**Kick-off: enclosed in-line glue dispensing machine with vision**

Contract electronics assemblers lay glue on circuit boards by hand or on bench machines, and the results vary by shift. They want a floor-standing cabinet machine that takes boards from the line, finds their marks by camera, lays dots and beads, and passes them on. We plan 120 a year at a middle price.

**Line.** Boards run left to right with the belts 930 mm above the floor and the front rail fixed, otherwise to IPC-SMEMA-9851. The floor may be 10 mm out of level. A tall machine stands close on the left. On the right is an open inspection conveyor, under 1,000 mm high with its boards. People reach our machine only from front and rear.

**Boards.** 70 to 380 mm wide, up to 330 mm long, 0.8 to 3 mm thick, up to 4 kg. Parts stand up to 30 mm above and 25 mm below; 5 mm along each guided edge is free. Belts run at 10 m/min. A width change takes under a minute, without tools.

**Dispensing.** Glue within 0.1 mm of its place relative to the marks. The head carries 5 kg of tools at 600 mm/s along the line, 800 across it and 400 vertically. Glue comes in 30 ml syringes, needles are Luer lock. A syringe is changed without tools and without disturbing the needle's position.

**Size and supply.** At most 1,400 mm of line, 1,200 deep and 2,250 high with its signal light; the operator's screen and keyboard may stand outside this. At most 700 kg. 220 V, 10 A, 2 kW; air at 6 bar.

**Safety.** Operators must see the work. Opening the front or pressing stop halts all axes, and nobody may reach the moving head.

**Our shop.** We cut, fold, weld and machine. There is no money for casting or moulding tools, and our welded frames scatter by up to 2 mm.

**Design reasoning**

## What the boards ask of the head

A 330 mm board needs 330 mm of needle travel, plus the offset between needle and camera, plus a place to purge and wipe. I put the camera 70 mm left of the needle and the purge cup in front of the conveyor, left of the board. That leads to 580 mm along the line (X), 500 across it (Y) and 100 vertically (Z) between limit switches.

With the board's leading edge at x = 210, the needle covers x = -272 to 308 and the camera -342 to 238, so both cover the whole board. In depth the needle covers 180 to 680 mm from the cabinet's front; a 380 mm board lies from 258 to 638.

The hard load case is a full-speed stop with 5 kg of tools. I estimate 35 kg moving in Y and 13 kg in X.

## Choosing what moves

| Question | Option | Result at the brief's limits |
|---|---|---|
| Who moves? | Board on a travelling table | The belts must travel with it and realign with the line for every board |
| | Beam held at one side | 600 mm overhang, 128 N head: sags 0.028 mm before its saddle tilts |
| | **Beam on two risers over a fixed conveyor** | Sags about 0.005 mm |
| Y drive | Toothed belt, 100 mm a turn | 3.8 N m peak gives 240 N; 700 N is needed, so it wants a reducer |
| | **Ball screw, 20 mm lead** | 1,040 N peak, motor coupled directly |
| Holding the board | Leave it on the belts | Its top varies by 2.2 mm with thickness, and only friction holds it |
| | **Clamp it up against fixed lips** | Every top face lies at 935 mm |
| Screen | On the cabinet's front | It hides the work, or must fit a 100 mm post |
| | **On an arm at the right** | It hangs over the low neighbour; lowest point 1,037 mm |

Beam sag: 128 N × 850³ / (48 × 69,000 MPa × 4.8 million mm⁴) = 0.005 mm. This leaves out twist from the overhanging head.

## One screw module, used twice

X and Y share one extruded section, 106 mm wide, with seats for two size 15 rails and a trough for the screw. The X module, laid on its side, is the beam. At 120 machines that is about 200 m of extrusion a year from one die. Z is a smaller copy milled from plate, with a 12 × 10 screw.

| Axis | Motor speed | Stops in | Torque to stop | Motor peak |
|---|---|---|---|---|
| Y, 800 mm/s | 2,400 rpm | 16 mm | 3.0 N m | 3.8 N m |
| X, 600 mm/s | 1,800 rpm | 7 mm | 2.1 N m | 3.8 N m |
| Z, 400 mm/s | 2,400 rpm | 3 mm | 1.2 N m | 1.9 N m |

For Y: 0.8² / (2 × 0.016) = 20 m/s²; 35 kg × 20 = 700 N, or 2.2 N m at the screw, plus 0.8 N m for the rotating parts. The limit switches trip 20, 10 and 5 mm before the buffers, so each axis stops in time if switch and drive react within 5 ms; their delay must be worked out before release. The large screws are rated at 11.1 kN. The Z motor has a brake, because its screw would run down under the tools.

Y is driven on the right only; one follower rail carries the left end. A second motor and screw would cost too much for a middle-priced machine. The price is yaw: with the head at the far left, a full stop puts about 380 N m on the guides. Shared by three pairs of blocks 74 mm apart, that is 1.7 kN a block, against 11.4 kN rated.

## Carrying and clamping the board

Two 6 mm belts carry the board by its edges. A 4 kg board drags about 10 N; the belts should pass 37 N before slipping. The rear rail slides on two 16 mm shafts, moved by two linked screws at 10 mm/s. Its lane runs from 60 to 430 mm.

An air cylinder lifts a table, which raises a thin blade on each rail. The blades press the board's edges against the lips at any width. At 2 bar the 32 mm bore gives 161 N; less 54 N for table and blades and 39 N for the board, 68 N still clamps. Each blade slides between an 18 mm brass shoulder and a washer with 0.2 mm play, so it stays upright under its lip.

## Tools and glue

The syringe stands on a ledge in the cradle and is held by a thumb screw. The glue hose joins it by a Luer lock fitting with a 10 mm grip, turned by hand. Separate screws clamp the valve, so the needle stays put. After a needle change, two crossed light beams find the new tip. The camera sees 20 mm across about 1,280 pixels, or 0.016 mm each.

## Pieces, materials and processes

| Pieces | Material | Process, and what it asks |
|---|---|---|
| Base and hood frames | S235 tube, 60, 40 and 30 mm, 3 mm wall | Sawn, drilled, welded; rivet nuts, since the tubes are closed |
| Deck | S235, 20 mm | Laser cut from ground plate, drilled, nickel plated; rests on six pads faced after welding |
| Skins, door frame | DC01, 1.5 mm | Laser cut, all but the flat roof and rear panel folded; shims behind the walls' rear flanges take up frame scatter in depth, 3 mm either way. In width and height the 6.6 mm holes give M5 screws only 0.8 mm, so they must be widened and the screws given washers |
| Beam, Y body | 6063-T6 | Extruded; rail seats milled |
| Conveyor rails | 6063-T6 | Extruded, routed; hard anodised under the sliding belts |
| Risers | 6061-T6, 30 mm | Routed as arches over the conveyor |
| Saddles, housings, tool plate | 6061-T6 | Milled from plate in several set-ups |
| Clamp blades | 304, 1.5 mm | Laser cut, polished so no burr marks the board |
| Pulleys; belt shaft | 6061-T6; C45 hexagon | Turned, hexagon bores broached; the rear pulley slides along the hexagon as the width changes |
| Window | Tinted acrylic, 5 mm | Laser cut; wide stud holes let it grow with heat |

Motors, screws, rails, bearings, cylinders, valve, optics and controls are bought, except for two I/O boards of our own.

## Window and stop circuit

The door weighs about 10.5 kg and needs 45 N m to stay up; two 150 N gas springs on a 181 mm lever give 54. When shut, they pass 19 mm behind the hinge line and hold it closed.

The stop button and door switch open a two-channel relay. It stops the servos, then removes their torque 0.1 s later. The longest stop takes 0.04 s.

## Cables, assembly and service

One cable chain follows Y at the right, another lies on the beam. The tools' leads and hoses hang in a bow long enough for the Z stroke.

The deck is built on trestles with its conveyor, lift and risers, then bolted to the base. Gantry and tools follow while everything is open; the hood frame, skins, screen and window come next. The rear panel is last, because the window's gas springs go in through the open back. Wall screws sit in the front and rear flanges. Mains, air and line sockets are at the rear. X and Y are greased with their covers on.

## Check against the brief

| Target | Verdict |
|---|---|
| Line length, depth, height | Met: 1,220, about 1,050 from handle to air unit, 2,006 mm |
| 700 kg | Met by estimate: 550 kg, of which the deck is 170 |
| Belt height, uneven floor | Met: feet give 14 mm up, 42 down |
| Neighbours | Met: nothing overhangs the left; 37 mm clear over the right |
| IPC-SMEMA-9851 | Shown in part: sockets, 5 mm edges and flared mouths are drawn to it. Still to be checked are the signals and the gap to the neighbours' belts, as our rails end 15 mm inside the walls' outer faces |
| Board size and thickness | Met: 60 to 430 mm lane; clamps 0.8 to 3 mm |
| Parts above and below | Not shown above: the valve's nose is 30 mm over the needle's tip, so a 30 mm part beside the needle clears it by the dispensing gap alone, about 0.4 mm, which tolerances of needle and part can use up. A longer needle is needed. Met below: under the belts 30 mm is free |
| 4 kg at 10 m/min | Met by calculation; belt grip to be tested |
| Width change | Met: 310 mm in 31 s |
| 0.1 mm placement | To be tested, with beam twist and Y yaw, whose share of the 0.1 mm must first be calculated |
| 5 kg and axis speeds | Met by calculation |
| Syringe change | To be tested: a thumb screw frees it, the glue hose's fitting is turned off by hand and the valve stays clamped, but a finger has only 14 mm between fitting and lens; if that is too tight, the camera must move further left |
| 2 kW, 10 A, 6 bar | Power not shown: motors, computer and 24 V supply are rated at 1,330 W in total, but without the losses of motors, drives and supply; input power and current are still to be worked out. Air met: it is used at 5 bar |
| Visible work, stop on opening | Met by design; stop circuit to be tested |
| No reach to the moving head | **Missed** at the board openings, 97 mm high on the left and 90 on the right. The tools come within about 220 mm of the left wall, and ISO 13857 asks 850 mm behind openings this high. A guard tunnel can't give that: with the 180 mm of line still free it would reach 400. Shutters are needed that are shut while the head moves |
| Middle price | Not costed: pieces, hours and two extrusion dies must be priced for 120 a year |
| No casting or moulding tools | Met: our own pieces are cut, folded, welded, machined or extruded |

Two smaller weak spots remain. A hand that reaches over either opening's lower edge can touch a width screw, about 50 mm behind the left wall or 135 behind the right, and the Z cover must come off for greasing. The left edge lies at 895 mm, as on the right, because at 835 it would bare the screw, whose axis is at 864; it still leaves 10 mm under a board's lowest parts. Both shutters must be shut during a width change too.

The model that follows has no shutters, and it can't be released until they are worked out: their drive, their room in the 13 mm between rails and walls, their switches in the stop circuit, and the time that the head waits while a board passes.

design.py (build123d, millimetres) builds the pieces and their assembly, and ends with product, the parts list, where each made piece names the folder of its shop programs. Part 1 of 6:

FILE: design.py
"""Cabinet vision glue dispenser: a three-axis ball-screw gantry over an inline edge-belt conveyor."""

import math
from contextlib import contextmanager
from types import SimpleNamespace as Sizes

from build123d import *


X, Y, Z = Vector(1, 0, 0), Vector(0, 1, 0), Vector(0, 0, 1)
O, BOTH, CUT = (0, 0, 0), (-1, 1), Mode.SUBTRACT

# Metric screws: coarse pitch, ISO 273 clearance hole, counterbore; holes for M5 clinch and rivet nuts
PITCH = {3: 0.5, 4: 0.7, 5: 0.8, 6: 1, 8: 1.25, 10: 1.5, 16: 2}
CLEAR = {3: 3.4, 4: 4.5, 5: 5.5, 6: 6.6, 8: 9, 10: 11}
SINK = {3: 6.5, 4: 8, 5: 10, 6: 11, 8: 15}
CLINCH_HOLE, RIVET_HOLE, RIVET_HEAD, SKIN_HOLE, SLOT_WASHER = 6.4, 7, 9, 6.6, 1.2
DOWEL_D, DOWEL_L, DOWEL_HOLE, DOWEL_SLIP, DOWEL_SLOT, DOWEL_DEEP = 6, 16, 5.99, 6.02, 7.5, 10  # ISO 2338, pressed into one piece; the other slips over it
PRESS, K5 = 0.02, 0.005  # a seat that grips its bearing is this much under size, a journal this much over

# Cabinet; x = 0 is its middle, y = 0 its front
HALF, DEPTH, ROOF, SKIRT = 610, 960, 1765, 105
SKIN, GAP, TALL_BEND = 1.5, 1.5, 2  # inside radius of the full-height folds
POST_X, POST_R, POST_Y = 510, 30, 60
JAMB_W, JAMB_X = 25, 496
PAN, SILL = 28, 58  # depth of the front panels and of the strip's top flange
STRIP_Z, DOOR_Z = 742, 900
SILL_Z = DOOR_Z - GAP
PAN_X, HOOK_Y, PANEL_HOOKS, STRIP_HOOK, HOOK_D, HOOK_DROP = POST_X - 0.5, 16, (220, 640), 775, 8, 12  # the front panels hang on studs in the posts
SILL_TAB, SILL_TAB_Y, SILL_TAB_SCREW = (30, 26, 5), 44, 20
OPENING_Y, OPENING_Z, OPENING_R = (245, 707), (895, 992), 10  # the left wall's lower edge screens a width screw
EXIT_Z = (895, 985)  # the right wall opens for the board alone, and screens the belts' drive shaft and pulleys
WALL_FLANGE, WALL_SHIM = 33, 3  # shims behind the rear flange take up the welded frames' scatter
BUTTON_X, BUTTON_TOP, BUTTON_STEP, BUTTON_HOLE = 560, 1374, 127, 22.3  # IEC 60947-5-1 hole
BUTTONS = [(BUTTON_X, 0, BUTTON_TOP - k * BUTTON_STEP) for k in range(4)]
TOWER, TOWER_D, TOWER_POLE, TOWER_TIER = (540, 250, ROOF), 52, 47, 48
RIB_X, RIB_W, RIB_H, RIB_Z = 505, 24, 12, (830, 1718)  # inside the rear panel
EXHAUST, FAN_PITCH = (-60, 680), 105
SCREEN_GROMMET = (HALF, 170, 1050)

# Frames and deck
TUBE, HOOD_TUBE, HINGE_TUBE, WALL = 60, 40, 30, 3
FRAME_X, FRAME_Y = HALF - SKIN, (62.5, DEPTH - SKIN - WALL_SHIM)
MID_Y, FRAME_D = sum(FRAME_Y) / 2, FRAME_Y[1] - FRAME_Y[0]
DECK_Z, DECK_T, PLATE_T, PAD_STOCK = 800, 20, 12, 3
FRAME_Z = DECK_Z - DECK_T - PLATE_T
LEG_X, LEG_Y, LEG_Z = FRAME_X - TUBE / 2, (FRAME_Y[0] + TUBE / 2, FRAME_Y[1] - TUBE / 2), (SKIRT + FRAME_Z) / 2
RAIL_Z, BAY_H = (SKIRT + TUBE / 2, FRAME_Z - TUBE / 2), FRAME_Z - SKIRT - 2 * TUBE
LEG_SCREWS, CROSS_X, FLOOR_Y, FLOOR_PITCH, PANEL_PITCH = (-270, 0, 270), 250, 204, 240, 440
DECK_BOLTS = [(x, y) for x in (-480, 0, 480) for y in LEG_Y]
DECK_PORTS, PORT_D = {"rear": (525, 850), "right": (485, 165), "left": (-485, 165), "middle": (100, 190)}, 50
HOOD_X, HOOD_Y = FRAME_X - HOOD_TUBE / 2, (FRAME_Y[0] + HOOD_TUBE / 2, FRAME_Y[1] - HOOD_TUBE / 2)
SHOE_T, SHOE_BOLTS = 8, [(33, 0), (0, 33)]
HOOD_Z = (DECK_Z + SHOE_T, ROOF - SKIN)
HOOD_RAIL_Z, HOOD_SCREWS = HOOD_Z[1] - HOOD_TUBE / 2, (880, 1280, 1680)
ROOF_SCREW_X, ROOF_SCREW_Y, LAMP_X = (-440, 0, 440), (-180, 180), 290
SHELF_Y, SHELF_Z, SHELF_LIP, SHELF_T = (400, 600), 1545, 16, 3
CONTROLLER = (395, 490, SHELF_Z)
TRUNK_W, TRUNK_L = 25, 645  # the controller's lines come down the rear right post, outside the beam's path
TRUNK = Vector(HOOD_X, FRAME_Y[1] - HOOD_TUBE - TRUNK_W / 2, 1075)

# Feet
FOOT_PLATE, REAR_FOOT_PLATE = (127, 260), (170, 260)
FOOT_FRONT, FOOT_REAR = (80, LEG_Y[0]), (135, DEPTH - LEG_Y[1])  # from the cabinet's corner

# Window door
WINDOW_W, WINDOW_Z, PANE_T, PANE_LAP = 928, (947, 1721), 5, 28
WINDOW_H, WINDOW_MID = WINDOW_Z[1] - WINDOW_Z[0], sum(WINDOW_Z) / 2
KEEPER_W, KEEPER_T, STUD_OUT, STUD_X, STUD_Z = 24, 2, 16, (-390, 0, 390), (-320, 0, 320)
STUDS = [(x, s * (WINDOW_H / 2 + STUD_OUT)) for s in BOTH for x in STUD_X] + [(s * (WINDOW_W / 2 + STUD_OUT), z) for s in BOTH for z in STUD_Z]
HINGE_X, HINGE_Y, HINGE_L, HINGE_LEAF, HINGE_T, KNUCKLE = (-370, 0, 370), 29, 56, 25, 4, 10
HINGE_SCREW_X, HINGE_SCREW_Y = 17, 14
HANDLE_X, HANDLE_Z, HANDLE_D, HANDLE_OUT, HANDLE_POST = 435, 1004, 19, 42, 18
HANDLE_L, HANDLE_WALL = 2 * HANDLE_X + 5.5, 1.5
STRUT_L, STRUT_X, STRUT_RISE, STRUT_DOOR, STRUT_POST = 485, 501, 11, (45, 1585), (40, 1292)
STRUT_SHIM, STRUT_THREAD = 1, 7
DOOR_STOP_X, DOOR_STOP_T, DOOR_SWITCH_X = 440, 4, 330

# Rear doors
REAR_HINGE_X, REAR_HINGE_Z, REAR_PAN, REAR_DOOR_W, LOCK_IN, REAR_FAN = 547, 180, 17, 460, 46, 230
FAN_LOOP = Vector(505, 880, 370)  # each fan's lead hangs in a loop beside the hinges, long enough for the open door

# The mullion between them carries all that is connected or turned off, clear of the machines on either side
MULLION_W, MULLION_T, MULLION_Y = 220, 5, FRAME_Y[1] - REAR_PAN
MAIN_SWITCH, AIR_UNIT, AIR_GROMMET, GLAND = (Vector(x, MULLION_Y, z) for x, z in ((0, 650), (0, 520), (60, 440), (0, 285)))
LINE_SOCKETS, SOCKET_PITCH, SOCKET_T = [Vector(s * 50, MULLION_Y, 370) for s in BOTH], 28.6, 2.5  # IPC-SMEMA-9851, up and down the line
SOCKET_SCREWS = [p + (x, 0, z) for p in LINE_SOCKETS for x in (-SOCKET_PITCH / 2, SOCKET_PITCH / 2) for z in (-SOCKET_PITCH / 2, SOCKET_PITCH / 2)]
FRAME_EARTH, DECK_EARTH = Vector(0, MULLION_Y - MULLION_T, 330), (-490, 110)
PLUG = Vector(0, DEPTH + 130, 11)

# Profile rails and ball screws, to catalogue sizes
RAIL_15 = Sizes(w=15, tall=15, waist=11, pitch=60, hole=4.5, head=7.5, sink=5.3, m=4, screw=16,
                h=28, gap=4.3, block_w=34, block_l=61.4, steel_l=39.4, bx=26, by=26, deep=5, block_screw=12)
RAIL_12 = Sizes(w=12, tall=8, waist=10, pitch=25, hole=3.5, head=6, sink=4.5, m=3, screw=10,
                h=13, gap=3, block_w=27, block_l=34.7, steel_l=21.7, bx=15, by=20, deep=3.5, block_screw=10)
SCREW_20 = Sizes(d=20, lead=20, nut=39, nut_l=50, flange=62, flange_t=10, flats=46, pcd=50, m=5, bolt=20,
                 bearing=(15, 32, 9), lock_af=22, end=12, groove=14.3, clip=1)
SCREW_12 = Sizes(d=12, lead=10, nut=24, nut_l=38, flange=40, flange_t=8, flats=30, pcd=32, m=4, bolt=16,
                 bearing=(8, 22, 7), lock_af=14, end=6, groove=7.6, clip=0.8)
SERVO, SERVO_PILOT, SERVO_PCD, SERVO_SHAFT, SERVO_FLANGE = 60, 50, 70, 14, 8  # 60 mm servo flange
COUPLING_D, COUPLING_X = 32, (2, 42)

# Screw modules: x runs from the motor end of the body, y across, z up from its back
END_T, SADDLE_T, CAP_T, LIP, BUFFER, SEAT_STOCK, PRELOAD = 12, 12, 4, 3, 10, 0.5, 0.2
FLOAT, RING_PLAY = 1, 0.4  # end play of a screw's floating bearing: the outer ring's to its lip (X, Y), the inner ring's on its journal (Z)
NUT_PLAY = 0.5  # round the ball nut's barrel: its flange is tightened once the screw has centred it
DATUM_H = 2  # the shoulder that the master rail lies against, and the saddle's land that lies against its blocks
GREASE_D, BLOCK_PORT, NUT_PORT = 4, 25, 11  # grease ports: from a block's middle, and beside the screw's axis
LARGE = Sizes(rail=RAIL_15, screw=SCREW_20, torque=1.27, motor_l=92, half=53, floor=12, trough=25, seat=70, axis=45, rail_y=33, fixed_at=90,
              saddle=140, saddle_half=68, ridge=54, top=118, block_x=37, ridge_screws=(100, 122), housing=40, neck=15,
              neck_screws=[(-10, -8), (-10, 8), (10, -8), (10, 8)], foot_y=9, foot_rows=(6, 18), foot_dowel=12, cap_m=4, cap_pitch=34,
              ridge_dowel=25, end_h=112, end_screws=[(-44, 8), (44, 8), (-33, 62), (33, 62)], end_dowels=[(-30, 7), (30, 7)])
SMALL = Sizes(rail=RAIL_12, screw=SCREW_12, torque=0.64, motor_l=100, half=44, floor=12, trough=18, seat=52, axis=36, rail_y=27, fixed_at=84,
              saddle=80, saddle_half=56, ridge=44, top=86, block_x=21, ridge_screws=(50, 100), housing=30, neck=12,
              neck_screws=[(-8, 0), (8, 0)], foot_y=9.5, foot_rows=(7,), foot_dowel=7, cap_m=3, cap_pitch=24,
              ridge_dowel=0, end_h=70, end_screws=[(-36, 10), (36, 10), (-36, 42), (36, 42)], end_dowels=[(-35, 26), (35, 26)])
COVER_T, COVER_SCREW_Y, SENSOR_PITCH, SENSOR_DROP = 3, 35, 10.5, 34


def axis_sizes(module, length, travel, drawn, rail_length, side, overrun):
    """One axis: its module, body length, travel from buffer to buffer, the travel used as drawn, rail length, the side of its sensors,
    and how far before the buffers the limit switches trip. From full speed with payload Y stops in 16, X in 7 and Z in 3."""
    first = module.fixed_at + BUFFER + module.screw.flange_t + module.housing / 2
    near, far = first - module.saddle / 2 + overrun, first + travel + module.saddle / 2 - overrun
    return Sizes(m=module, length=length, range=[-drawn, travel - drawn], at=first + drawn, middle=first + travel / 2, rail_l=rail_length,
                 float_at=first + travel + module.housing / 2 + BUFFER, side=side, sensors=(near, near + 25, far))


AXIS_Y = axis_sizes(LARGE, 745, 540, 200, 680, -1, 20)
AXIS_X = axis_sizes(LARGE, 927, 600, 387, 760, 1, 10)
AXIS_Z = axis_sizes(SMALL, 275, 110, 28, 205, 1, 5)

# Gantry
GUIDE_X, Y_START, BEAM_START, BEAM_BACK, BEAM_Z, BEAM_FOOT_T = 425, 200, -447, 600, 1209, 15
BEAM_UNDER, BEAM_TOP = BEAM_Z - LARGE.half, BEAM_Z + LARGE.half
BEAM_END = BEAM_START + AXIS_X.length + END_T
Y_BASE = BEAM_UNDER - BEAM_FOOT_T - LARGE.top
SLIDE_Y, HEAD_X = Y_START + AXIS_Y.at, BEAM_START + AXIS_X.at
BEAM_BOLTS = {s: [(x, BEAM_BACK - z) for x in xs for z in (7, 63)] for s, xs in ((-1, (-398,)), (1, (390, 460)))}
RISER_T, RISER_Y, PORTAL_Y, PORTAL_Z = 30, (125, 945), (215, 790), 992
RISER_BOLTS, MODULE_BOLTS = (145, 195, 815, 905), (250, 420, 580, 740, 860)
RISER_DOWELS, MODULE_DOWELS, BEAM_DOWELS = (170, 850), (310, 800), [(x, BEAM_BACK - 7) for x in (375, 445)]

# Head
HEAD_W, HEAD_FRONT, HEAD_Z, HEAD_BACK, Z_START = 137, 400, (1135, 1413), BEAM_BACK - LARGE.top, 1296
HEAD_SCREWS, HEAD_PORT, BOW = (1165, 1250), (50, 1388), 110
TOOL_PLATE, TOOL_PLATE_Z, TOOL_PLATE_T = 120, (1033, 1232), 10
TOOL_FACE = HEAD_BACK - SMALL.top - TOOL_PLATE_T
TOOL_OUT, VALVE_X, CAMERA_X, BARREL_D, NEEDLE_Z = 26, 35, -35, 26, 995
CLAMP_Z, CLAMP_X, CLAMP_H, CAMERA_Z, CAMERA_W, LASER_Z = 1090, (-17, 59), 30, 1095, 29, 1085
CLAMP_T, CLAMP_SCREWS, THUMB_L = 19, (0.5 * VALVE_X, 1.5 * VALVE_X), 8
LEDGE_D, LEDGE_H = 17.5, 4  # the syringe's cone stands on a ledge in the cradle
PILOT_Z, PILOT_T, PILOT_SCREWS = (1150, 1200), 18, (1170, 1192)  # the valve's solenoid
COMB, COMB_T, COMB_H, COMB_SCREWS = Vector(-30, 0, 1223), 8, 12, (-18.5, 18.5)  # grips the tools' leads
COMB_LEADS = {"height": (-10.5, 4), "light": (-3.5, 3), "camera": (3.5, 6), "solenoid": (10.5, 3)}  # place and diameter
CAMERA_SCREWS, CAMERA_BLOCK_SCREWS = [(-10, 10), (10, 10), (0, 33)], (58, 78)

# Cable chains
CHAIN_W, CHAIN_H, CHAIN_R, CHAIN_END, LUG, LUG_T, LUG_PITCH = 46, 22, 55, 25, 20, 3, 16
TRAY_W, TRAY_H, TRAY_X, TRAY_SCREWS = 54, 30, (-455, 420), (-435, 200, 400)
X_CHAIN = Sizes(at=Vector(-194, BEAM_BACK - TRAY_W / 2, BEAM_TOP + SKIN), lower=175, upper=225)
Y_CHAIN = Sizes(at=Vector(525, 410, Y_BASE - 2), lower=200, upper=125)
CHAIN_RISE, BRACKET_T = 2 * CHAIN_R + CHAIN_H, 3
Y_TRAY_Y, Y_TRAY_SCREWS, Y_TRAY_SCREW_Z = (280, 770), (340, 500, 700), 1003
TOOTH_L, TEETH_Y = 10, (-15, -5, 5, 15)  # the comb on each chain end
BEAM_CLIPS, SENSOR_LEAD_Y = (-440, -230, -20, 190, 400), BEAM_BACK - 79  # clips for the leads along the beam
TWIN_Z, TWIN_PITCH, TWIN_RISE = BEAM_TOP + 19, 8, 5  # the X motor's two leads, on the back of the tray

# Conveyor
BELT_Z, BELT_W, BELT_T, BELT_IN, LANE_Y, LANE_W, LANE_RANGE = 930, 6, 1, 2, 258, 420, (60, 430)
TRACK_L, WEB, WEB_Z, GUIDE_LIP, LEDGE_X, LEDGE_CUT = 1190, 12, (882, 938), 935, 562, 10
BOARD_EDGE, FLARE = 5, (36, 9)  # IPC-SMEMA-9851: belt, blade and lip keep within 5 of the lane's edge, and the mouth flares by 3 or more at under 30 degrees
GUIDE_STEP, GUIDE_GAP = 5, 0.3  # the guide stands out from the web, just over the belt's outer half
WEB_Y, GUIDE_LIP_W = LANE_Y - GUIDE_STEP, GUIDE_STEP + BOARD_EDGE
PULLEY_D, PULLEY_FLANGE, PULLEY_W, HUB_D, HEX_AF = 24, 25.6, 9, 19, 10
STATION_X, SHAFT_STEP, SHAFT_Z, TRACK_SCREW_X, TRACK_SCREW_Z = 515, 42, 864, 20, 914
HEX_X, LEAD_X = STATION_X + SHAFT_STEP, [s * STATION_X - SHAFT_STEP for s in BOTH]
IDLERS = [(-580, BELT_Z - BELT_T - PULLEY_D / 2), (580, BELT_Z - BELT_T - PULLEY_D / 2), (528, 892)]
TAKE_UP = 12  # the end idlers slide in slots to tension the belt
UPRIGHT_Y, GUIDE_D, GUIDE_SEAT, BUSH_D, BUSH_L, BUSH_PITCH = (WEB_Y - WEB, 735), 16, 4, 28, 37, 38
SPAN = UPRIGHT_Y[1] - UPRIGHT_Y[0]
LEAD_D, LEAD, LEAD_NUT_D, LEAD_NUT_PITCH, SYNC_D = 12, 3, 18, 26, 30.7
ROLLER, ROLLER_D, ROLLER_W, ROLLER_SLOT = Vector(-380, UPRIGHT_Y[1] + WEB + 1, SHAFT_Z - 13), 32, 14, 24  # the width belt's tensioner
SHAFT_SEAT, HUB_SEAT = 22, 28  # H7 seats for the standing outer rings of 608 and 6902 bearings
STEPPER_PITCH, STEPPER_GAP = 47.14, 40  # NEMA 23
LIFT_Y, LIFT_TABLE, LIFT_T, LIFT_GUIDES, LIFT_BUSH_L = 473, (360, 436), 10, (280, 200), 70
LIFTER_Y = 380  # halfway between the middles of the narrowest and the widest lane
BLADE_T, BLADE_IN, BLADE_DROP, BLADE_PITCH, BLADE_PIN_Z, BLADE_PIN_D = 1.5, 8, 0.5, 240, 892, 8
BLADE_SEAT_D, BLADE_PLAY = 18, 0.2  # a wide shoulder and a washer keep the blade upright under the lip
BLADE_OUT = BLADE_IN + BLADE_T + BLADE_PLAY
BLADE_RISE = GUIDE_LIP - BELT_Z + BLADE_DROP
LIFTER = Sizes(side=47, length=54, pitch=32.5, hole=5.1, sink=0, bore=32, rod=12, out=7, m=8, stroke=10)
STOPPER = Sizes(side=35.5, length=77, pitch=22, hole=4.2, sink=4.5, bore=20, rod=10, out=6, m=6, stroke=40)  # both ISO 21287; 30 stays free under the board
STOPS, STOP_D, BOARD_SENSORS, BOARD_L = [(-215, 290), (215, 290)], 10, [(-330, 288), (150, 288), (330, 288)], 360
SERVICE, SERVICE_H, CUP_X, CUP_D = (-200, 200), 133, 30, 40
TIP_SENSOR_X, TIP_SENSOR, TIP_WINDOW, TIP_SCREWS = 92, (50, 14), 24, [(-18, -18), (18, 18)]

# Electrical bay: width, height, depth and places (x, z) on the plate
PANEL_Y, PANEL_T = MID_Y + HOOD_TUBE / 2, 4
PANEL_FACE = PANEL_Y + PANEL_T
CASES = {"Servo drive": ((40, 160, 150), [(410, 570), (355, 570), (300, 570)]),
         "Stepper driver": ((34, 110, 76), [(200, 570), (150, 570)]),
         "Power supply": ((63, 125, 113), [(70, 570)]),
         "Light controller": ((40, 120, 90), [(-10, 570)]),
         "Solenoid manifold": ((110, 70, 50), [(360, 300)])}
DIN_RAIL, DUCT_Z, EARTH_BAR, EARTH_PITCH = (-250, 570), 430, (120, 280), 170
IO_BOARDS, IO_SIZE, IO_HOLES, IO_RISE, IO_T = [(-120, 310), (-270, 310)], (130, 110), (120, 100), 10, 1.6
IO_FIRST, IO_PITCH, IO_ROW, IO_SUPPLY = -40, 5.08, 48, 14
COMPUTER, COMPUTER_HOLES, COMPUTER_Y, FLOOR_T = (260, 160, 90), (280, 120), 90, 2

# Monitor arm
PIVOT_OUT, PIVOT_D, BRACKET_Z, BRACKET_W, BRACKET_LUG = 78, 20, (1066, 1150), 42, 26
BRACKET_BOLTS = (1079, 1137)
PIVOT = Vector(HALF + PIVOT_OUT, HOOD_Y[0], BRACKET_Z[1])
ARM_L, ARM_ANGLE, ARM_H, ARM_W, ARM_BOSS, ARM_COLLAR, WASHER_T = 220, -7, 32, 20, 42, 54, 1.5
PIVOT_BUSH_D, PIVOT_BUSH_L = 23, 15  # ISO 3547
ARM_RANGE, CLIP_AT, CLIP_LEAN, CLIP_RISE = [-4, 100], 78, 30, 8
ARM_STOP_D, ARM_STOP_L, ARM_STOP_R, ARM_SLOT_W, ARM_SLOT_DEEP = 5, 20, 17, 5.5, 6  # an ISO 8734 pin in the bracket runs in a slot under the arm
STEM = PIVOT + X.rotate(Axis.Z, ARM_ANGLE) * ARM_L
STEM_D, STEM_WALL, STEM_Z, SCREEN_ANGLE = 38, 2, (1043, 1425), -30
TRAY_BLOCK_Z, CROSS_PIN_D, CROSS_PIN_L = 1063, 6, 50  # the tray's block stands on a pin through the post
COLLAR_SCREWS = (8, 24)  # the lower one clamps the post, the upper one enters it
GRIP_W, GRIP_D, GRIP_H, GRIP_SCREWS, GRIP_SCREW_Z = 66, 60, 50, (-24, 0, 24), 16
MONITOR, MONITOR_Z, VESA, VESA_T = (410, 337, 42), 1396, 100, 5  # VESA 100
DESK, DESK_Z, DESK_LIP, DESK_OUT, DESK_T, HANGER_T = (450, 200), 1043, 16, 170, 3, 6
DESK_SCREWS = [(x, y) for x in (-20, 20) for y in (-90, -200)]


# ---------------------------------------------------------------- features that many pieces share

def facing(point, way, across=None):
    """The plane at a point whose z is the given way."""
    way = Vector(way)
    return Plane(origin=point, z_dir=way, x_dir=across if across is not None else X if abs(way.X) < 0.9 else Y)


def grid(width, height, centre=(0, 0)):
    """The four corners of a rectangular hole pattern."""
    return [(centre[0] + i * width / 2, centre[1] + j * height / 2) for i in BOTH for j in BOTH]


def about(size, centre=0):
    return centre - size / 2, centre + size / 2


def block(x, y, z, mode=Mode.ADD):
    """A box between the limits given for each axis."""
    with Locations((sum(x) / 2, sum(y) / 2, sum(z) / 2)):
        Box(abs(x[1] - x[0]), abs(y[1] - y[0]), abs(z[1] - z[0]), mode=mode)


def rod(d, points, way, length, mode=Mode.ADD):
    """A cylinder from each point along a way."""
    with Locations(*[facing(p, way) for p in points]):
        Cylinder(d / 2, length, align=(Align.CENTER, Align.CENTER, Align.MIN), mode=mode)


def holes(d, points, way, depth):
    rod(d, points, way, depth, CUT)


def tapped(m, points, way, depth):
    """Blind threads, the tap drill two pitches deeper."""
    holes(m, points, way, depth)
    holes(round(m - PITCH[m], 1), points, way, depth + 2 * PITCH[m])


def cleared(m, points, way, depth, sink=0):
    """Clearance holes for screws, counterbored by sink."""
    holes(CLEAR[m], points, way, depth)
    if sink:
        holes(SINK[m], points, way, sink)


def countersunk(m, points, way, depth):
    """Holes for ISO 10642 heads."""
    holes(CLEAR[m], points, way, depth)
    with Locations(*[facing(p, way) for p in points]):
        Cone(1.12 * m, m / 2, 0.62 * m, align=(Align.CENTER, Align.CENTER, Align.MIN), mode=CUT)


def pinned(points, way, d=DOWEL_HOLE):
    """Blind reamed holes for dowels."""
    holes(d, points, way, DOWEL_DEEP)


def located(points, way, depth=DOWEL_DEEP):
    """A reamed hole and a slot that points at it, which slip over two dowels."""
    first, second = map(Vector, points)
    holes(DOWEL_SLIP, [first], way, depth)
    with BuildSketch(facing(second, way, first - second)) as slot:
        SlotOverall(DOWEL_SLOT, DOWEL_SLIP)
    extrude(slot.sketch, amount=depth, dir=way, mode=CUT)


def grease_way(mouth, way, port):
    """A nipple's M6 thread, the drilling behind it, and its outlet down to a port on the underside."""
    mouth, port = Vector(mouth), Vector(port)
    holes(6, [mouth], way, 7)
    holes(5, [mouth], way, (port - mouth).dot(way) + 2.5)
    holes(GREASE_D, [port], Z, mouth.Z - port.Z)


def outline(plane, corners):
    """A sketch through corners (u, v) or (u, v, radius)."""
    with BuildSketch(plane) as sketch:
        with BuildLine():
            Polyline(*[c[:2] for c in corners], close=True)
        make_face()
        for u, v, radius in (c for c in corners if len(c) > 2 and c[2]):
            fillet(sketch.vertices().sort_by_distance((u, v, 0))[0], radius)
    return sketch.sketch


def prism(plane, corners, height, mode=Mode.ADD):
    extrude(outline(plane, corners), amount=height, dir=plane.z_dir, mode=mode)


def rectangle(u, v, radius=0):
    return [(u[0], v[0], radius), (u[1], v[0], radius), (u[1], v[1], radius), (u[0], v[1], radius)]


def hexagon(flats):
    return [(flats / math.sqrt(3) * math.cos(k * math.pi / 3), flats / math.sqrt(3) * math.sin(k * math.pi / 3)) for k in range(6)]


def turned(profile, mode=Mode.ADD):
    """A body of revolution about z from (diameter, z) corners."""
    revolve(outline(Plane.XZ, [(c[0] / 2, *c[1:]) for c in profile]), Axis.Z, mode=mode)


def folded(plane, path, t, length):
    """Sheet folded square along a path, the metal on its left. The inside radius is t unless a corner names one."""
    ways = [(Vector(*b[:2]) - Vector(*a[:2])).normalized() for a, b in zip(path, path[1:])]
    near, far = [], []
    for k, corner in enumerate(path):
        sides = ways[max(k - 1, 0):k + 1]
        other = Vector(*corner[:2]) + sum((Z.cross(w) for w in sides), Vector()) * t
        inside = corner[2] if len(corner) > 2 else t
        radii = (0, 0) if len(sides) == 1 else (inside + t, inside) if sides[0].cross(sides[1]).Z > 0 else (inside, inside + t)
        near.append((*corner[:2], radii[0]))
        far.append((other.X, other.Y, radii[1]))
    prism(plane, near + far[::-1], length)


def pan(x, z, depth, top=None):
    """A panel with its face on y = 0 and four flanges toward +y."""
    bend = 2 * SKIN
    folded(Plane.XY.offset(z[0] + bend), [(x[0], depth), (x[0], 0), (x[1], 0), (x[1], depth)], SKIN, z[1] - z[0] - 2 * bend)
    folded(Plane.YZ.offset(x[0] + bend), [(top or depth, z[1]), (0, z[1]), (0, z[0]), (depth, z[0])], SKIN, x[1] - x[0] - 2 * bend)


def square_tube(side, start, end):
    """EN 10219 square tube along z."""
    prism(Plane.XY.offset(start), rectangle(about(side), about(side), 2 * WALL), end - start)
    prism(Plane.XY.offset(start), rectangle(about(side - 2 * WALL), about(side - 2 * WALL), WALL), end - start, CUT)


def fan_grille(plane):
    """Slots too narrow for a finger (ISO 13857), and four screw holes for a 120 mm fan."""
    with BuildSketch(plane) as slots:
        for v in range(-49, 50, 7):
            with Locations((0, v)):
                SlotOverall(round(2 * math.sqrt(57 ** 2 - v ** 2)), 4)
        with GridLocations(FAN_PITCH, FAN_PITCH, 2, 2):
            Circle(CLEAR[4] / 2)
    extrude(slots.sketch, amount=SKIN, both=True, mode=CUT)


def rail_holes(rail, length):
    count = int((length - 10) // rail.pitch) + 1
    return [(k - (count - 1) / 2) * rail.pitch for k in range(count)]


def nut_holes(screw):
    """The ball nut's four screws, across and along its flats."""
    return grid(screw.pcd * math.sin(math.radians(30)), screw.pcd * math.cos(math.radians(30)))


def block_holes(m, rows):
    return [p for s in BOTH for y in rows for p in grid(m.rail.bx, m.rail.by, (s * m.block_x, y))]


def saddle_z(m):
    return m.seat + m.rail.h


def block_grip(rail):
    return rail.block_screw - rail.deep + 0.5


# ---------------------------------------------------------------- the list of pieces

PIECES = {}
STEEL, SHEET, GALVANISED, STAINLESS = "mild steel S235", "steel DC01", "galvanised steel DX51D", "stainless steel 304"
ALU, ALU_SHEET, EXTRUDED = "aluminium 6061-T6", "aluminium 5052-H32", "aluminium 6063-T6"
GREY, WHITE, BLACK = "#bcbec5 paint", "#e9eaec paint", "black anodised aluminium"


def made(name, material, finish, **more):
    """Enters a piece that the shop makes."""
    PIECES[name] = {"folder": name.lower().replace(" ", "_"), "material": material, "finish": finish, **more}
    return lambda function: function


def bought(name, article, material, finish, grams, **more):
    """Enters a piece that is bought."""
    PIECES[name] = {"bought": article, "material": material, "finish": finish, "grams": grams, **more}
    return lambda function: function


def threads(male, d, points, way, length, pitch=None):
    return [{"male": male, "d": d, "pitch": pitch or PITCH[d], "from": list(p), "to": list(Vector(p) + way * length)} for p in points]


# ---------------------------------------------------------------- base frame, deck and hood frame

# Rivet nuts by their use, in their tube's coordinates: the way that the wall looks, and the points on it
RIVET_NUTS = {"wall": (-Y, [(HOOD_X - LEG_X, -TUBE / 2, z) for z in LEG_SCREWS]),
              "rear door": (-Y, [(REAR_HINGE_X + HINGE_SCREW_Y - LEG_X, -TUBE / 2, i * REAR_HINGE_Z + j * HINGE_SCREW_X) for i in BOTH for j in BOTH]),
              "jamb": (-Y, [(0, -TUBE / 2, s * JAMB_X) for s in BOTH]),
              "floor": (X, [(TUBE / 2, 0, z) for s in BOTH for z in about(FLOOR_PITCH, s * FLOOR_Y)]),
              "plate": (Y, [(0, HOOD_TUBE / 2, z) for z in about(PANEL_PITCH)]),
              "upper wall": (-Y, [(0, -HOOD_TUBE / 2, z - HOOD_Z[0]) for z in HOOD_SCREWS]),
              "upper jamb": (-Y, [(0, -HOOD_TUBE / 2, s * JAMB_X) for s in BOTH]),
              "roof": (X, [(HOOD_TUBE / 2, 0, z) for z in ROOF_SCREW_X]),
              "roof side": (X, [(HOOD_TUBE / 2, 0, z) for z in ROOF_SCREW_Y]),
              "lamp": (-X, [(-HOOD_TUBE / 2, 0, s * LAMP_X) for s in BOTH]),
              "door": (X, [(HINGE_TUBE / 2, HINGE_Y + HINGE_SCREW_Y - FRAME_Y[0] + HINGE_TUBE / 2, x + s * HINGE_SCREW_X) for x in HINGE_X for s in BOTH])}


def rivet_nut_holes(*uses):
    for way, points in (RIVET_NUTS[use] for use in uses):
        holes(RIVET_HOLE, points, -way, WALL)
        with Locations(*[facing(p, -way) for p in points]):
            Cone(RIVET_HEAD / 2, RIVET_HOLE / 2, 1, align=(Align.CENTER, Align.CENTER, Align.MIN), mode=CUT)


@made("Front leg", STEEL, GREY)
def make_front_leg():
    with BuildPart() as leg:
        square_tube(TUBE, *about(FRAME_Z - SKIRT))
        rivet_nut_holes("wall")
    return leg.part


@made("Rear leg", STEEL, GREY)
def make_rear_leg():
    with BuildPart() as leg:
        add(make_front_leg())
        rivet_nut_holes("rear door")
    return leg.part


@made("Long rail", STEEL, GREY)
def make_long_rail():
    with BuildPart() as rail:
        square_tube(TUBE, *about(2 * LEG_X - TUBE))
        rivet_nut_holes("jamb")
        holes(20, [(-TUBE / 2, 0, s * (HALF - foot[0])) for s in BOTH for foot in (FOOT_FRONT, FOOT_REAR)], X, WALL)  # room for the feet's stems, and vents
    return rail.part


@made("Cross rail", STEEL, GREY)
def make_cross_rail():
    with BuildPart() as rail:
        square_tube(TUBE, *about(FRAME_D - 2 * TUBE))
        rivet_nut_holes("floor")
    return rail.part


@made("Panel post", STEEL, GREY)
def make_panel_post():
    with BuildPart() as post:
        square_tube(HOOD_TUBE, *about(BAY_H))
        rivet_nut_holes("plate")
    return post.part


@made("Mullion", STEEL, GREY)
def make_mullion():
    def face(*points):
        return [(p.X, MULLION_T / 2, p.Z - LEG_Z) for p in points]

    with BuildPart() as bar:  # the rear doors shut on it and their cams turn behind it
        Box(MULLION_W, MULLION_T, BAY_H)
        for d, point in ((5, FRAME_EARTH), (BUTTON_HOLE, MAIN_SWITCH), (25, AIR_GROMMET), (20.5, GLAND)):
            holes(d, face(point), -Y, MULLION_T)
        cleared(5, face(*[AIR_UNIT + X * d for d in about(28)]), -Y, MULLION_T)
        holes(27, face(*LINE_SOCKETS), -Y, MULLION_T)
        holes(3, face(*SOCKET_SCREWS), -Y, MULLION_T)
    return bar.part


@made("Foot plate", STEEL, GREY, threads=threads(False, 16, [(*FOOT_FRONT, PLATE_T / 2)], -Z, PLATE_T))
def make_foot_plate():
    with BuildPart() as plate:  # the origin is the cabinet's corner
        prism(Plane.XY.offset(-PLATE_T / 2), [(0, 0, POST_R), (FOOT_PLATE[0], 0, 4), (*FOOT_PLATE, 4), (0, FOOT_PLATE[1], 4)], PLATE_T)
        holes(16, [(*FOOT_FRONT, PLATE_T / 2)], -Z, PLATE_T)
    return plate.part


@made("Rear foot plate", STEEL, GREY, threads=threads(False, 16, [(*FOOT_REAR, PLATE_T / 2)], -Z, PLATE_T))
def make_rear_foot_plate():
    with BuildPart() as plate:
        prism(Plane.XY.offset(-PLATE_T / 2), rectangle((0, REAR_FOOT_PLATE[0]), (0, REAR_FOOT_PLATE[1]), 4), PLATE_T)
        holes(16, [(*FOOT_REAR, PLATE_T / 2)], -Z, PLATE_T)
    return plate.part


@made("Deck pad", STEEL, GREY)
def make_deck_pad(stock=0):
    with BuildPart() as pad:  # all six are faced to one plane on the welded frame, and stay bare of paint
        prism(Plane.XY, rectangle(about(60), about(38), 4), PLATE_T + stock)
        holes(10, [O], Z, PLATE_T + stock)
    return pad.part


SHOES = [facing((i * HOOD_X, HOOD_Y[j > 0], DECK_Z), Z, X * -i if i == j else Y * -j) for i in BOTH for j in BOTH]
SHOE_SCREWS = [tuple(shoe.from_local_coords(p))[:2] for shoe in SHOES for p in SHOE_BOLTS]
LIFT_BUSHES = grid(*LIFT_GUIDES, (0, LIFT_Y))
DECK_M4 = {"bushes": [(x + d, y) for x, y in LIFT_BUSHES for d in about(BUSH_PITCH)],
           "stops": [(x + d, y + d) for x, y in STOPS for d in about(STOPPER.pitch)],
           "tensioner": [(x, ROLLER.Y - 22) for x in about(20, ROLLER.X)],
           "service": [(SERVICE[0] + s * CUP_X, SERVICE[1] - 55) for s in BOTH]}
DECK_M3 = [(x + s * 16, y) for x, y in BOARD_SENSORS for s in BOTH]
UPRIGHT_BOLTS = [(s * STATION_X + d, y) for s in BOTH for d in about(50) for y in (UPRIGHT_Y[0] - WEB / 2, UPRIGHT_Y[1] + WEB / 2)]


@made("Deck", STEEL, "nickel")
def make_deck():
    def top(points):
        return [(x, y - MID_Y, 0) for x, y in points]

    with BuildPart() as deck:
        prism(Plane.XY.offset(-DECK_T), rectangle(about(2 * FRAME_X - 2), about(FRAME_D - 2), 6), DECK_T)
        holes(PORT_D, top(DECK_PORTS.values()), -Z, DECK_T)
        holes(12, top(DECK_BOLTS), -Z, DECK_T)
        cleared(8, top((s * GUIDE_X, y) for s in BOTH for y in RISER_BOLTS), -Z, DECK_T)
        holes(DOWEL_HOLE, top((s * GUIDE_X, y) for s in BOTH for y in RISER_DOWELS), -Z, DECK_T)
        holes(BUSH_D + 1, top(LIFT_BUSHES), -Z, DECK_T)
        holes(8, top(SHOE_SCREWS), -Z, DECK_T)
        holes(7.5, top(UPRIGHT_BOLTS), -Z, DECK_T)  # wide: the conveyor is set parallel to the beam
        tapped(5, top(grid(LIFTER.pitch, LIFTER.pitch, (0, LIFTER_Y)) + [DECK_EARTH]), -Z, 8)
        tapped(4, top(sum(DECK_M4.values(), [])), -Z, 10)
        tapped(3, top(DECK_M3), -Z, 6)
    return deck.part


@made("Hood shoe", STEEL, GREY)
def make_hood_shoe():
    with BuildPart() as shoe:  # the origin is the middle of its post
        prism(Plane.XY, [(-20, -20, 6), (48, -20, 4), (48, 18, 4), (18, 48, 4), (-20, 48, 4)], SHOE_T)
        holes(10.5, [(x, y, 0) for x, y in SHOE_BOLTS], Z, SHOE_T)
    return shoe.part


@made("Hood post", STEEL, GREY)
def make_hood_post():
    with BuildPart() as post:
        square_tube(HOOD_TUBE, 0, HOOD_Z[1] - HOOD_Z[0])
        rivet_nut_holes("upper wall")
    return post.part


@made("Hood arm post", STEEL, GREY)
def make_hood_arm_post():
    with BuildPart() as post:
        add(make_hood_post())
        cleared(8, [(HOOD_TUBE / 2, 0, z - HOOD_Z[0]) for z in BRACKET_BOLTS], -X, WALL)
        holes(SINK[8], [(-HOOD_TUBE / 2, 0, z - HOOD_Z[0]) for z in BRACKET_BOLTS], X, WALL)  # the heads pass, and clamp the outer wall alone
    return post.part


@made("Hood long rail", STEEL, GREY)
def make_hood_long_rail():
    with BuildPart() as rail:  # x is up
        square_tube(HOOD_TUBE, *about(2 * HOOD_X - HOOD_TUBE))
        rivet_nut_holes("upper jamb", "roof", "lamp")
    return rail.part


@made("Hood side rail", STEEL, GREY)
def make_hood_side_rail():
    with BuildPart() as rail:
        square_tube(HOOD_TUBE, *about(FRAME_D - 2 * HOOD_TUBE))
        rivet_nut_holes("roof side")
    return rail.part


@made("Hinge rail", STEEL, GREY)
def make_hinge_rail():
    with BuildPart() as rail:
        square_tube(HINGE_TUBE, *about(900))
        rivet_nut_holes("door")
    return rail.part


@made("Shelf hanger", STEEL, GREY)
def make_shelf_hanger():
    with BuildPart() as hanger:
        square_tube(HOOD_TUBE, 0, HOOD_Z[1] - SHELF_Z - 3.5)
    return hanger.part


@made("Shelf", SHEET, GREY)
def make_shelf():
    half, (front, back) = HOOD_X - HOOD_TUBE / 2, SHELF_Y
    with BuildPart() as shelf:
        folded(Plane.YZ.offset(-half), [(back - front, -SHELF_LIP), (back - front, 0), (0, 0), (0, -SHELF_LIP)], SHELF_T, 2 * half)
        cleared(4, [(x, y - front, 0) for x, y in grid(170, 100, CONTROLLER)], -Z, SHELF_T)
    return shelf.part


# ---------------------------------------------------------------- skins, each drawn from the cabinet's front and floor

def corner_post():
    """The right front post: jamb, return, face and the round corner."""
    jamb = FRAME_Y[0] - SKIN
    folded(Plane.XY.offset(SKIRT), [(POST_X - JAMB_W, jamb), (POST_X, jamb, TALL_BEND), (POST_X, 0, TALL_BEND), (HALF, 0, POST_R - SKIN), (HALF, POST_Y)], SKIN, HOOD_Z[1] - SKIRT)
    holes(SKIN_HOLE, [(JAMB_X, jamb, z) for z in (*RAIL_Z, HOOD_RAIL_Z)], Y, SKIN)
    holes(CLINCH_HOLE, [(POST_X, HOOK_Y, z) for z in (*PANEL_HOOKS, STRIP_HOOK)], X, SKIN)


@made("Right post", SHEET, GREY)
def make_right_post():
    with BuildPart() as post:
        corner_post()
        holes(BUTTON_HOLE, BUTTONS, Y, SKIN)
    return post.part


@made("Left post", SHEET, GREY)
def make_left_post():
    with BuildPart() as post:
        corner_post()
        mirror(about=Plane.YZ, mode=Mode.REPLACE)
    return post.part


WALL_SCREWS = [LEG_Z + z for z in LEG_SCREWS] + list(HOOD_SCREWS)


def side_wall(opening):
    """The right wall, folded round the frame, with the conveyor's opening."""
    front = FRAME_Y[0] - SKIN
    folded(Plane.XY.offset(SKIRT), [(HALF - WALL_FLANGE, front), (HALF, front, TALL_BEND), (HALF, DEPTH, TALL_BEND), (HALF - WALL_FLANGE, DEPTH)], SKIN, HOOD_Z[1] - SKIRT)
    prism(Plane.YZ.offset(FRAME_X), rectangle(OPENING_Y, opening, OPENING_R), SKIN, CUT)
    holes(SKIN_HOLE, [(HOOD_X, 0, z) for z in WALL_SCREWS], Y, DEPTH)


@made("Right wall", SHEET, GREY)
def make_right_wall():
    with BuildPart() as wall:
        side_wall(EXIT_Z)
        holes(25, [SCREEN_GROMMET], -X, SKIN)
        holes(10.5, [(HALF, HOOD_Y[0], z) for z in BRACKET_BOLTS], -X, SKIN)
    return wall.part


@made("Left wall", SHEET, GREY)
def make_left_wall():
    with BuildPart() as wall:
        side_wall(OPENING_Z)
        mirror(about=Plane.YZ, mode=Mode.REPLACE)
    return wall.part


ROOF_SCREWS = [(x, y) for x in ROOF_SCREW_X for y in HOOD_Y] + [(s * HOOD_X, MID_Y + y) for s in BOTH for y in ROOF_SCREW_Y]


@made("Roof", SHEET, GREY)
def make_roof():
    side = [(POST_X, HINGE_Y + 1, 1), (POST_X, 0, 3), (HALF, 0, POST_R), (HALF, DEPTH, 3)]
    with BuildPart() as roof:
        prism(Plane.XY, side + [(-x, y, r) for x, y, r in side[::-1]], SKIN)
        holes(SKIN_HOLE, [(x, y, 0) for x, y in ROOF_SCREWS], Z, SKIN)
        holes(SKIN_HOLE, [(x + s * HINGE_SCREW_X, HINGE_Y + HINGE_SCREW_Y, 0) for x in HINGE_X for s in BOTH], Z, SKIN)
        holes(20.5, [(*TOWER[:2], 0)], Z, SKIN)
        fan_grille(facing((*EXHAUST, 0), Z))
    return roof.part


def hook_slots(z, spare=0):
    """In both side flanges: the stud comes in from the back, and the panel drops on it."""
    (front, back), (low, high), top = about(HOOK_D + 0.4, HOOK_Y), about(HOOK_D + 1, z - HOOK_DROP), z + HOOK_D / 2 + spare
    prism(Plane.YZ.offset(-POST_X), [(front, top, 3), (front, low, 3), (PAN + 1, low), (PAN + 1, high), (back, high, 2), (back, top, 3)], 2 * POST_X, CUT)


@made("Lower panel", SHEET, GREY)
def make_lower_panel():
    with BuildPart() as panel:  # the strip above keeps it from being lifted off
        pan((-PAN_X, PAN_X), (SKIRT + 0.5, STRIP_Z - 0.5), PAN)
        hook_slots(PANEL_HOOKS[0], spare=1)
        hook_slots(PANEL_HOOKS[1])
    return panel.part


@made("Sill tab", STEEL, GREY)
def make_sill_tab():
    length, width, thickness = SILL_TAB
    with BuildPart() as tab:  # x = 0 is welded to the post's return; the strip is screwed down on it
        prism(Plane.XY, [(0, -width / 2), (length, -width / 2, 4), (length, width / 2, 4), (0, width / 2)], -thickness)
        holes(5, [(SILL_TAB_SCREW, 0, 0)], -Z, thickness)
    return tab.part


STRIP_SCREWS = [(s * (POST_X - SILL_TAB_SCREW), SILL_TAB_Y, SILL_Z) for s in BOTH]
SILL_SCREW_Y = 47
SILL_SCREWS = [(s * DOOR_STOP_X + d, SILL_SCREW_Y) for s in BOTH for d in about(20)]
SWITCH_SCREWS = [(DOOR_SWITCH_X + d, SILL_SCREW_Y) for d in about(40)]


@made("Front strip", SHEET, GREY)
def make_front_strip():
    with BuildPart() as strip:
        pan((-PAN_X, PAN_X), (STRIP_Z, SILL_Z), PAN, top=SILL)
        hook_slots(STRIP_HOOK, spare=1)
        holes(SKIN_HOLE, STRIP_SCREWS, -Z, SKIN)
        cleared(4, [(x, y, SILL_Z) for x, y in SILL_SCREWS + SWITCH_SCREWS], -Z, SKIN)
        prism(Plane.XY.offset(SILL_Z), rectangle(about(36, DOOR_SWITCH_X), (12, 26), 3), -SKIN, CUT)  # the door switch looks through here
    return strip.part


@made("Rear panel", SHEET, GREY)
def make_rear_panel():
    with BuildPart() as panel:
        prism(Plane.XZ, rectangle(about(2 * HALF - 10), (RAIL_Z[1], HOOD_Z[1]), 4), -SKIN)
        holes(SKIN_HOLE, [(s * HOOD_X, 0, z) for s in BOTH for z in HOOD_SCREWS], Y, SKIN)
    return panel.part


@made("Rear panel rib", SHEET, GREY)
def make_rear_panel_rib():
    left, right = about(RIB_W)
    with BuildPart() as rib:  # a channel, spot welded by its back
        folded(Plane.XY, [(right, -RIB_H), (right, 0), (left, 0), (left, -RIB_H)], SKIN, RIB_Z[1] - RIB_Z[0])
    return rib.part


REAR_HINGE_NUTS = [(HINGE_SCREW_Y, SKIN, i * REAR_HINGE_Z + j * HINGE_SCREW_X) for i in BOTH for j in BOTH]


@made("Rear door", SHEET, GREY)
def make_rear_door():
    with BuildPart() as door:  # the origin lies under its hinges' pins
        pan((2, REAR_DOOR_W), about(BAY_H - 6), REAR_PAN)
        holes(CLINCH_HOLE, REAR_HINGE_NUTS, -Y, SKIN)
        holes(19.3, [(REAR_DOOR_W - LOCK_IN, 0, 0)], Y, SKIN)
        fan_grille(facing((REAR_FAN, 0, 0), Y))
    return door.part


@made("Floor", GALVANISED, "zinc steel")
def make_floor():
    with BuildPart() as floor:  # two of them meet round the plate's posts and close the bay
        prism(Plane.XY, rectangle(about(2 * (FRAME_X - TUBE - 2)), about(2 * FLOOR_Y - 2), 4), FLOOR_T)
        for s in BOTH:
            prism(Plane.XY, rectangle(about(HOOD_TUBE + 6, s * CROSS_X), about(HOOD_TUBE + 6, -FLOOR_Y), 6), FLOOR_T, CUT)
        holes(SKIN_HOLE, [(x, y, 0) for x, y in grid(2 * CROSS_X, FLOOR_PITCH)], Z, FLOOR_T)
        holes(CLINCH_HOLE, [(x, y, 0) for x, y in grid(*COMPUTER_HOLES, (0, COMPUTER_Y))], Z, FLOOR_T)
    return floor.part


PANEL_M4 = {"cases": [(x, z + s * (size[1] / 2 + 7)) for size, places in CASES.values() for x, z in places for s in BOTH],
            "rail": [(DIN_RAIL[0] + s * 140, DIN_RAIL[1]) for s in BOTH],
            "duct": [(x, DUCT_Z) for x in (-400, 0, 400)],
            "earth": [(x, EARTH_BAR[1]) for x in about(EARTH_PITCH, EARTH_BAR[0])]}
IO_POSTS = [p for centre in IO_BOARDS for p in grid(*IO_HOLES, centre)]


@made("Electrical plate", STEEL, "zinc steel")
def make_electrical_plate():
    with BuildPart() as plate:
        folded(Plane.XY.offset(LEG_Z - 250), [(-450, -22), (-450, 0), (450, 0), (450, -22)], PANEL_T, 500)
        holes(SKIN_HOLE, [(x, 0, z) for x, z in grid(2 * CROSS_X, PANEL_PITCH, (0, LEG_Z))], Y, PANEL_T)
        holes(4, [(x, 0, z) for x, z in sum(PANEL_M4.values(), [])], Y, PANEL_T)
        holes(3, [(x, 0, z) for x, z in IO_POSTS], Y, PANEL_T)
    return plate.part


@made("IO board", "FR4", "green plastic")
def make_io_board():
    with BuildPart() as board:
        prism(Plane.XY, rectangle(about(IO_SIZE[0]), about(IO_SIZE[1])), IO_T)
        holes(3.2, [(x, y, 0) for x, y in grid(*IO_HOLES)], Z, IO_T)
    return board.part


# ---------------------------------------------------------------- window door

DOOR_NUTS = [(x + s * HINGE_SCREW_X, HINGE_Y - HINGE_SCREW_Y, ROOF - SKIN) for x in HINGE_X for s in BOTH]


@made("Door frame", SHEET, GREY)
def make_door_frame():
    with BuildPart() as frame:
        pan(about(2 * (POST_X - GAP)), (DOOR_Z, ROOF), PAN)
        prism(Plane.XZ, rectangle(about(WINDOW_W), WINDOW_Z, 2), -SKIN, CUT)
        holes(CLINCH_HOLE, DOOR_NUTS, Z, SKIN)
        prism(Plane.XY.offset(DOOR_Z), rectangle(about(36, DOOR_SWITCH_X), (12, 2 * PAN), 3), SKIN, CUT)  # no steel between magnet and switch
    return frame.part

@made("Window pane", "acrylic", "clear dark grey")
def make_window_pane():
    with BuildPart() as pane:  # tinted; the wide stud holes let it grow with heat
        prism(Plane.XY, rectangle(about(WINDOW_W + 2 * PANE_LAP), about(WINDOW_H + 2 * PANE_LAP), 5), PANE_T)
        holes(12.5, [(x, y, 0) for x, y in STUDS], Z, PANE_T)
        holes(7, [(s * HANDLE_X, HANDLE_Z - WINDOW_MID, 0) for s in BOTH], Z, PANE_T)
    return pane.part


def keeper(length, studs):
    with BuildPart() as strip:
        prism(Plane.XY, rectangle(about(length), about(KEEPER_W), 3), KEEPER_T)
        holes(5.5, [(x, 0, 0) for x in studs], Z, KEEPER_T)
    return strip.part


@made("Long pane keeper", SHEET, GREY)
def make_long_pane_keeper():
    return keeper(WINDOW_W + 2 * PANE_LAP, STUD_X)


@made("Short pane keeper", SHEET, GREY)
def make_short_pane_keeper():
    return keeper(WINDOW_H, STUD_Z)


@made("Handle bar", STAINLESS, "chrome")
def make_handle_bar():
    with BuildPart() as bar:
        Cylinder(HANDLE_D / 2, HANDLE_L)
        Cylinder(HANDLE_D / 2 - HANDLE_WALL, HANDLE_L, mode=CUT)
    return bar.part


@made("Handle post", ALU, BLACK)
def make_handle_post():
    with BuildPart() as post:  # the bar lies along z, the pane at x = HANDLE_OUT
        with BuildSketch(Plane.XY.offset(-HANDLE_POST / 2)):
            Circle(15)
            Rectangle(HANDLE_OUT, 30, align=(Align.MIN, Align.CENTER))
        extrude(amount=HANDLE_POST)
        holes(HANDLE_D + 0.2, [(0, 0, HANDLE_POST / 2)], -Z, 12)
        tapped(6, [(HANDLE_OUT, 0, 0)], -X, 13)
    return post.part


@made("Door strut plate", STEEL, GREY)
def make_door_strut_plate():
    with BuildPart() as plate:  # welded inside the door's flange
        prism(Plane.XY, [(-36, -35, 3), (12, -14, 6), (12, 14, 6), (-36, 35, 3)], POST_X - GAP - SKIN - STRUT_X)
        Hole(3)
    return plate.part


@made("Post strut plate", STEEL, GREY)
def make_post_strut_plate():
    with BuildPart() as plate:  # welded to the post's return
        prism(Plane.XY, rectangle(about(20), about(70), 4), POST_X - STRUT_X - STRUT_SHIM)
        Hole(3)
    return plate.part


BUMPER_L = 20
BUMPER_Y, BUMPER_Z = SKIN + PANE_T + KEEPER_T + BUMPER_L, WINDOW_Z[0] - STUD_OUT


@made("Door stop", STEEL, GREY)
def make_door_stop():
    with BuildPart() as stop:
        folded(Plane.YZ.offset(-20), [(0, 42), (0, 0), (28, 0)], DOOR_STOP_T, 40)
        holes(4, [(x, SILL_SCREW_Y - BUMPER_Y, 0) for x in about(20)], Z, DOOR_STOP_T)
        holes(4, [(0, 0, BUMPER_Z - SILL_Z)], Y, DOOR_STOP_T)
    return stop.part


# ---------------------------------------------------------------- screw modules

def fixed_length(m):
    return 2 * m.screw.bearing[2] + 2 * LIP - PRELOAD


def float_length(m):
    return 2 * m.foot_dowel


def housing_screws(a):
    return [(x, s * a.m.foot_y) for row in a.m.foot_rows for x in (a.m.fixed_at - row, a.float_at + row) for s in BOTH]


def housing_dowels(a):
    return [(x, 0, a.m.floor) for x in (a.m.fixed_at - a.m.foot_dowel, a.float_at + a.m.foot_dowel)]


def ridge_dowels(m):
    return [(m.ridge_dowel, y) for y in about(m.ridge_screws[1])]


def sensor_screws(a):
    return [(x + d, a.side * a.m.half, saddle_z(a.m) - SENSOR_DROP) for x in a.sensors for d in about(SENSOR_PITCH)]


def body_holes(a):
    """What every module body has: threads for rails, motor plate and sensors, and holes for the bearing housings."""
    m = a.m
    tapped(m.rail.m, [(a.middle + x, s * m.rail_y, m.seat) for s in BOTH for x in rail_holes(m.rail, a.rail_l)], -Z, 7.5)
    cleared(m.screw.m, [(x, y, 0) for x, y in housing_screws(a)], Z, m.floor, sink=m.screw.m + 0.5)
    holes(DOWEL_HOLE, housing_dowels(a), -Z, m.floor)
    tapped(5, [(0, y, z) for y, z in m.end_screws], X, 11)
    pinned([(0, y, z) for y, z in m.end_dowels], X)
    tapped(3, sensor_screws(a), Y * -a.side, 8)


def module_section(stock=0):
    """The extrusion of the X and Y bodies, and its two voids; stock stands on the rail seats, the shoulder and the trough's floor."""
    m = LARGE
    lip, seat, floor = saddle_z(m) - 2, m.seat + stock, m.floor + stock
    datum = m.rail_y + m.rail.w / 2 - stock
    wall = [(m.half, 0, 1), (m.half, lip, 0.8), (m.half - 2.5, lip, 0.8)]
    trough = [(m.trough, seat), (m.trough, m.floor - 1, 1), (18, m.floor - 1), (18, floor)]
    plain = wall + [(m.half - 2.5, m.seat - 2, 1), (43, m.seat - 2), (43, seat)] + trough
    master = wall + [(m.half - 2.5, m.seat + DATUM_H, 0.5), (datum, m.seat + DATUM_H), (datum, seat)] + trough
    voids = [rectangle(about(15, s * 37.5), (14, 56), 3) for s in BOTH]
    return plain + [(-c[0], *c[1:]) for c in master[::-1]], voids


def extruded_body(a):
    section, voids = module_section()
    prism(Plane.YZ, section, a.length)
    for void in voids:
        prism(Plane.YZ, void, a.length, CUT)
    body_holes(a)
    tapped(5, [(a.length, y, z) for y, z in LARGE.end_screws], -X, 11)


X_LUG_SCREWS = [(X_CHAIN.at.X + X_CHAIN.lower + LUG / 2, X_CHAIN.at.Y + d) for d in about(LUG_PITCH)]
X_TRAY_SCREWS = [(x, X_CHAIN.at.Y) for x in TRAY_SCREWS]


@made("Beam", EXTRUDED, "aluminium")
def make_beam():
    with BuildPart() as beam:
        extruded_body(AXIS_X)
        tapped(6, [(x - BEAM_START, -LARGE.half, BEAM_BACK - y) for x, y in BEAM_BOLTS[-1] + BEAM_BOLTS[1]], Y, 13)
        pinned([(x - BEAM_START, -LARGE.half, BEAM_BACK - y) for x, y in BEAM_DOWELS], Y)
        holes(4, [(x - BEAM_START, LARGE.half, BEAM_BACK - y) for x, y in X_TRAY_SCREWS + X_LUG_SCREWS], -Y, 8)
    return beam.part


@made("Y body", EXTRUDED, "aluminium")
def make_y_body():
    with BuildPart() as body:
        extruded_body(AXIS_Y)
        holes(6, [(y - Y_START, 0, 0) for y in MODULE_BOLTS], Z, LARGE.floor)
        located([(y - Y_START, 0, 0) for y in MODULE_DOWELS], Z, LARGE.floor)
    return body.part


HEAD_BRACKET_SCREWS = [(x, Z_START - 9) for x in (-58, 0, 58)]
HEAD_EARTH, BEAM_EARTH = Vector(28, SMALL.half, 24), Vector(30, 88)  # on the Z body and the beam's end plate


@made("Z body", ALU, BLACK)
def make_z_body():
    m, half = SMALL, HEAD_W / 2 - SKIN
    side = [(half, 0), (half, m.floor), (m.half, m.floor), (m.half, m.seat), (m.trough, m.seat), (m.trough, m.floor)]
    with BuildPart() as body:
        prism(Plane.YZ, side + [(-y, z) for y, z in side[::-1]], AXIS_Z.length)
        block((0, AXIS_Z.length), (-m.half, -m.rail_y - m.rail.w / 2), (m.seat, m.seat + DATUM_H))
        body_holes(AXIS_Z)
        located([(Z_START - BEAM_Z + z, x, 0) for x, z in ridge_dowels(LARGE)], Z)
        tapped(5, [HEAD_EARTH], -Y, 7)
        holes(5, [(Z_START - BEAM_Z + z, x, 0) for x, z in grid(*LARGE.ridge_screws)], Z, m.floor)
        holes(4, [(Z_START - z, x, 0) for x, z in HEAD_BRACKET_SCREWS], Z, m.floor)
        for s in BOTH:
            tapped(4, [(Z_START - z, s * half, m.floor / 2) for z in HEAD_SCREWS], Y * -s, 8)
    return body.part


SERVO_HOLES = grid(SERVO_PCD / math.sqrt(2), SERVO_PCD / math.sqrt(2))


def end_plate(m, motor):
    """An end plate; z = 0 lies on the body's end."""
    prism(Plane.XY, rectangle(about(2 * m.half), (0, m.end_h), 1), END_T)
    cleared(5, [(x, y, END_T) for x, y in m.end_screws], -Z, END_T, sink=5.5)
    if m is LARGE:
        tapped(4, [(s * COVER_SCREW_Y, m.end_h, END_T / 2) for s in BOTH], -Y, 8.5)
    if motor:
        holes(SERVO_PILOT, [(0, m.axis, 0)], Z, END_T)
        holes(5, [(x, m.axis + y, 0) for x, y in SERVO_HOLES], Z, END_T)
        lead_in(SERVO_PILOT, (0, m.axis, END_T), -Z)
        located([(x, y, 0) for x, y in m.end_dowels], Z, END_T)


def lead_in(d, point, way):
    """A 0.5 chamfer at the mouth of a seat."""
    with Locations(facing(point, way)):
        Cone(d / 2 + 0.5, d / 2, 0.5, align=(Align.CENTER, Align.CENTER, Align.MIN), mode=CUT)


@made("Motor plate", ALU, "aluminium")
def make_motor_plate():
    with BuildPart() as plate:
        end_plate(LARGE, motor=True)
    return plate.part


@made("Z motor plate", ALU, BLACK)
def make_z_motor_plate():
    with BuildPart() as plate:
        end_plate(SMALL, motor=True)
    return plate.part


END_BRACKET_SCREWS = [(-16, 45), (-16, 65)]
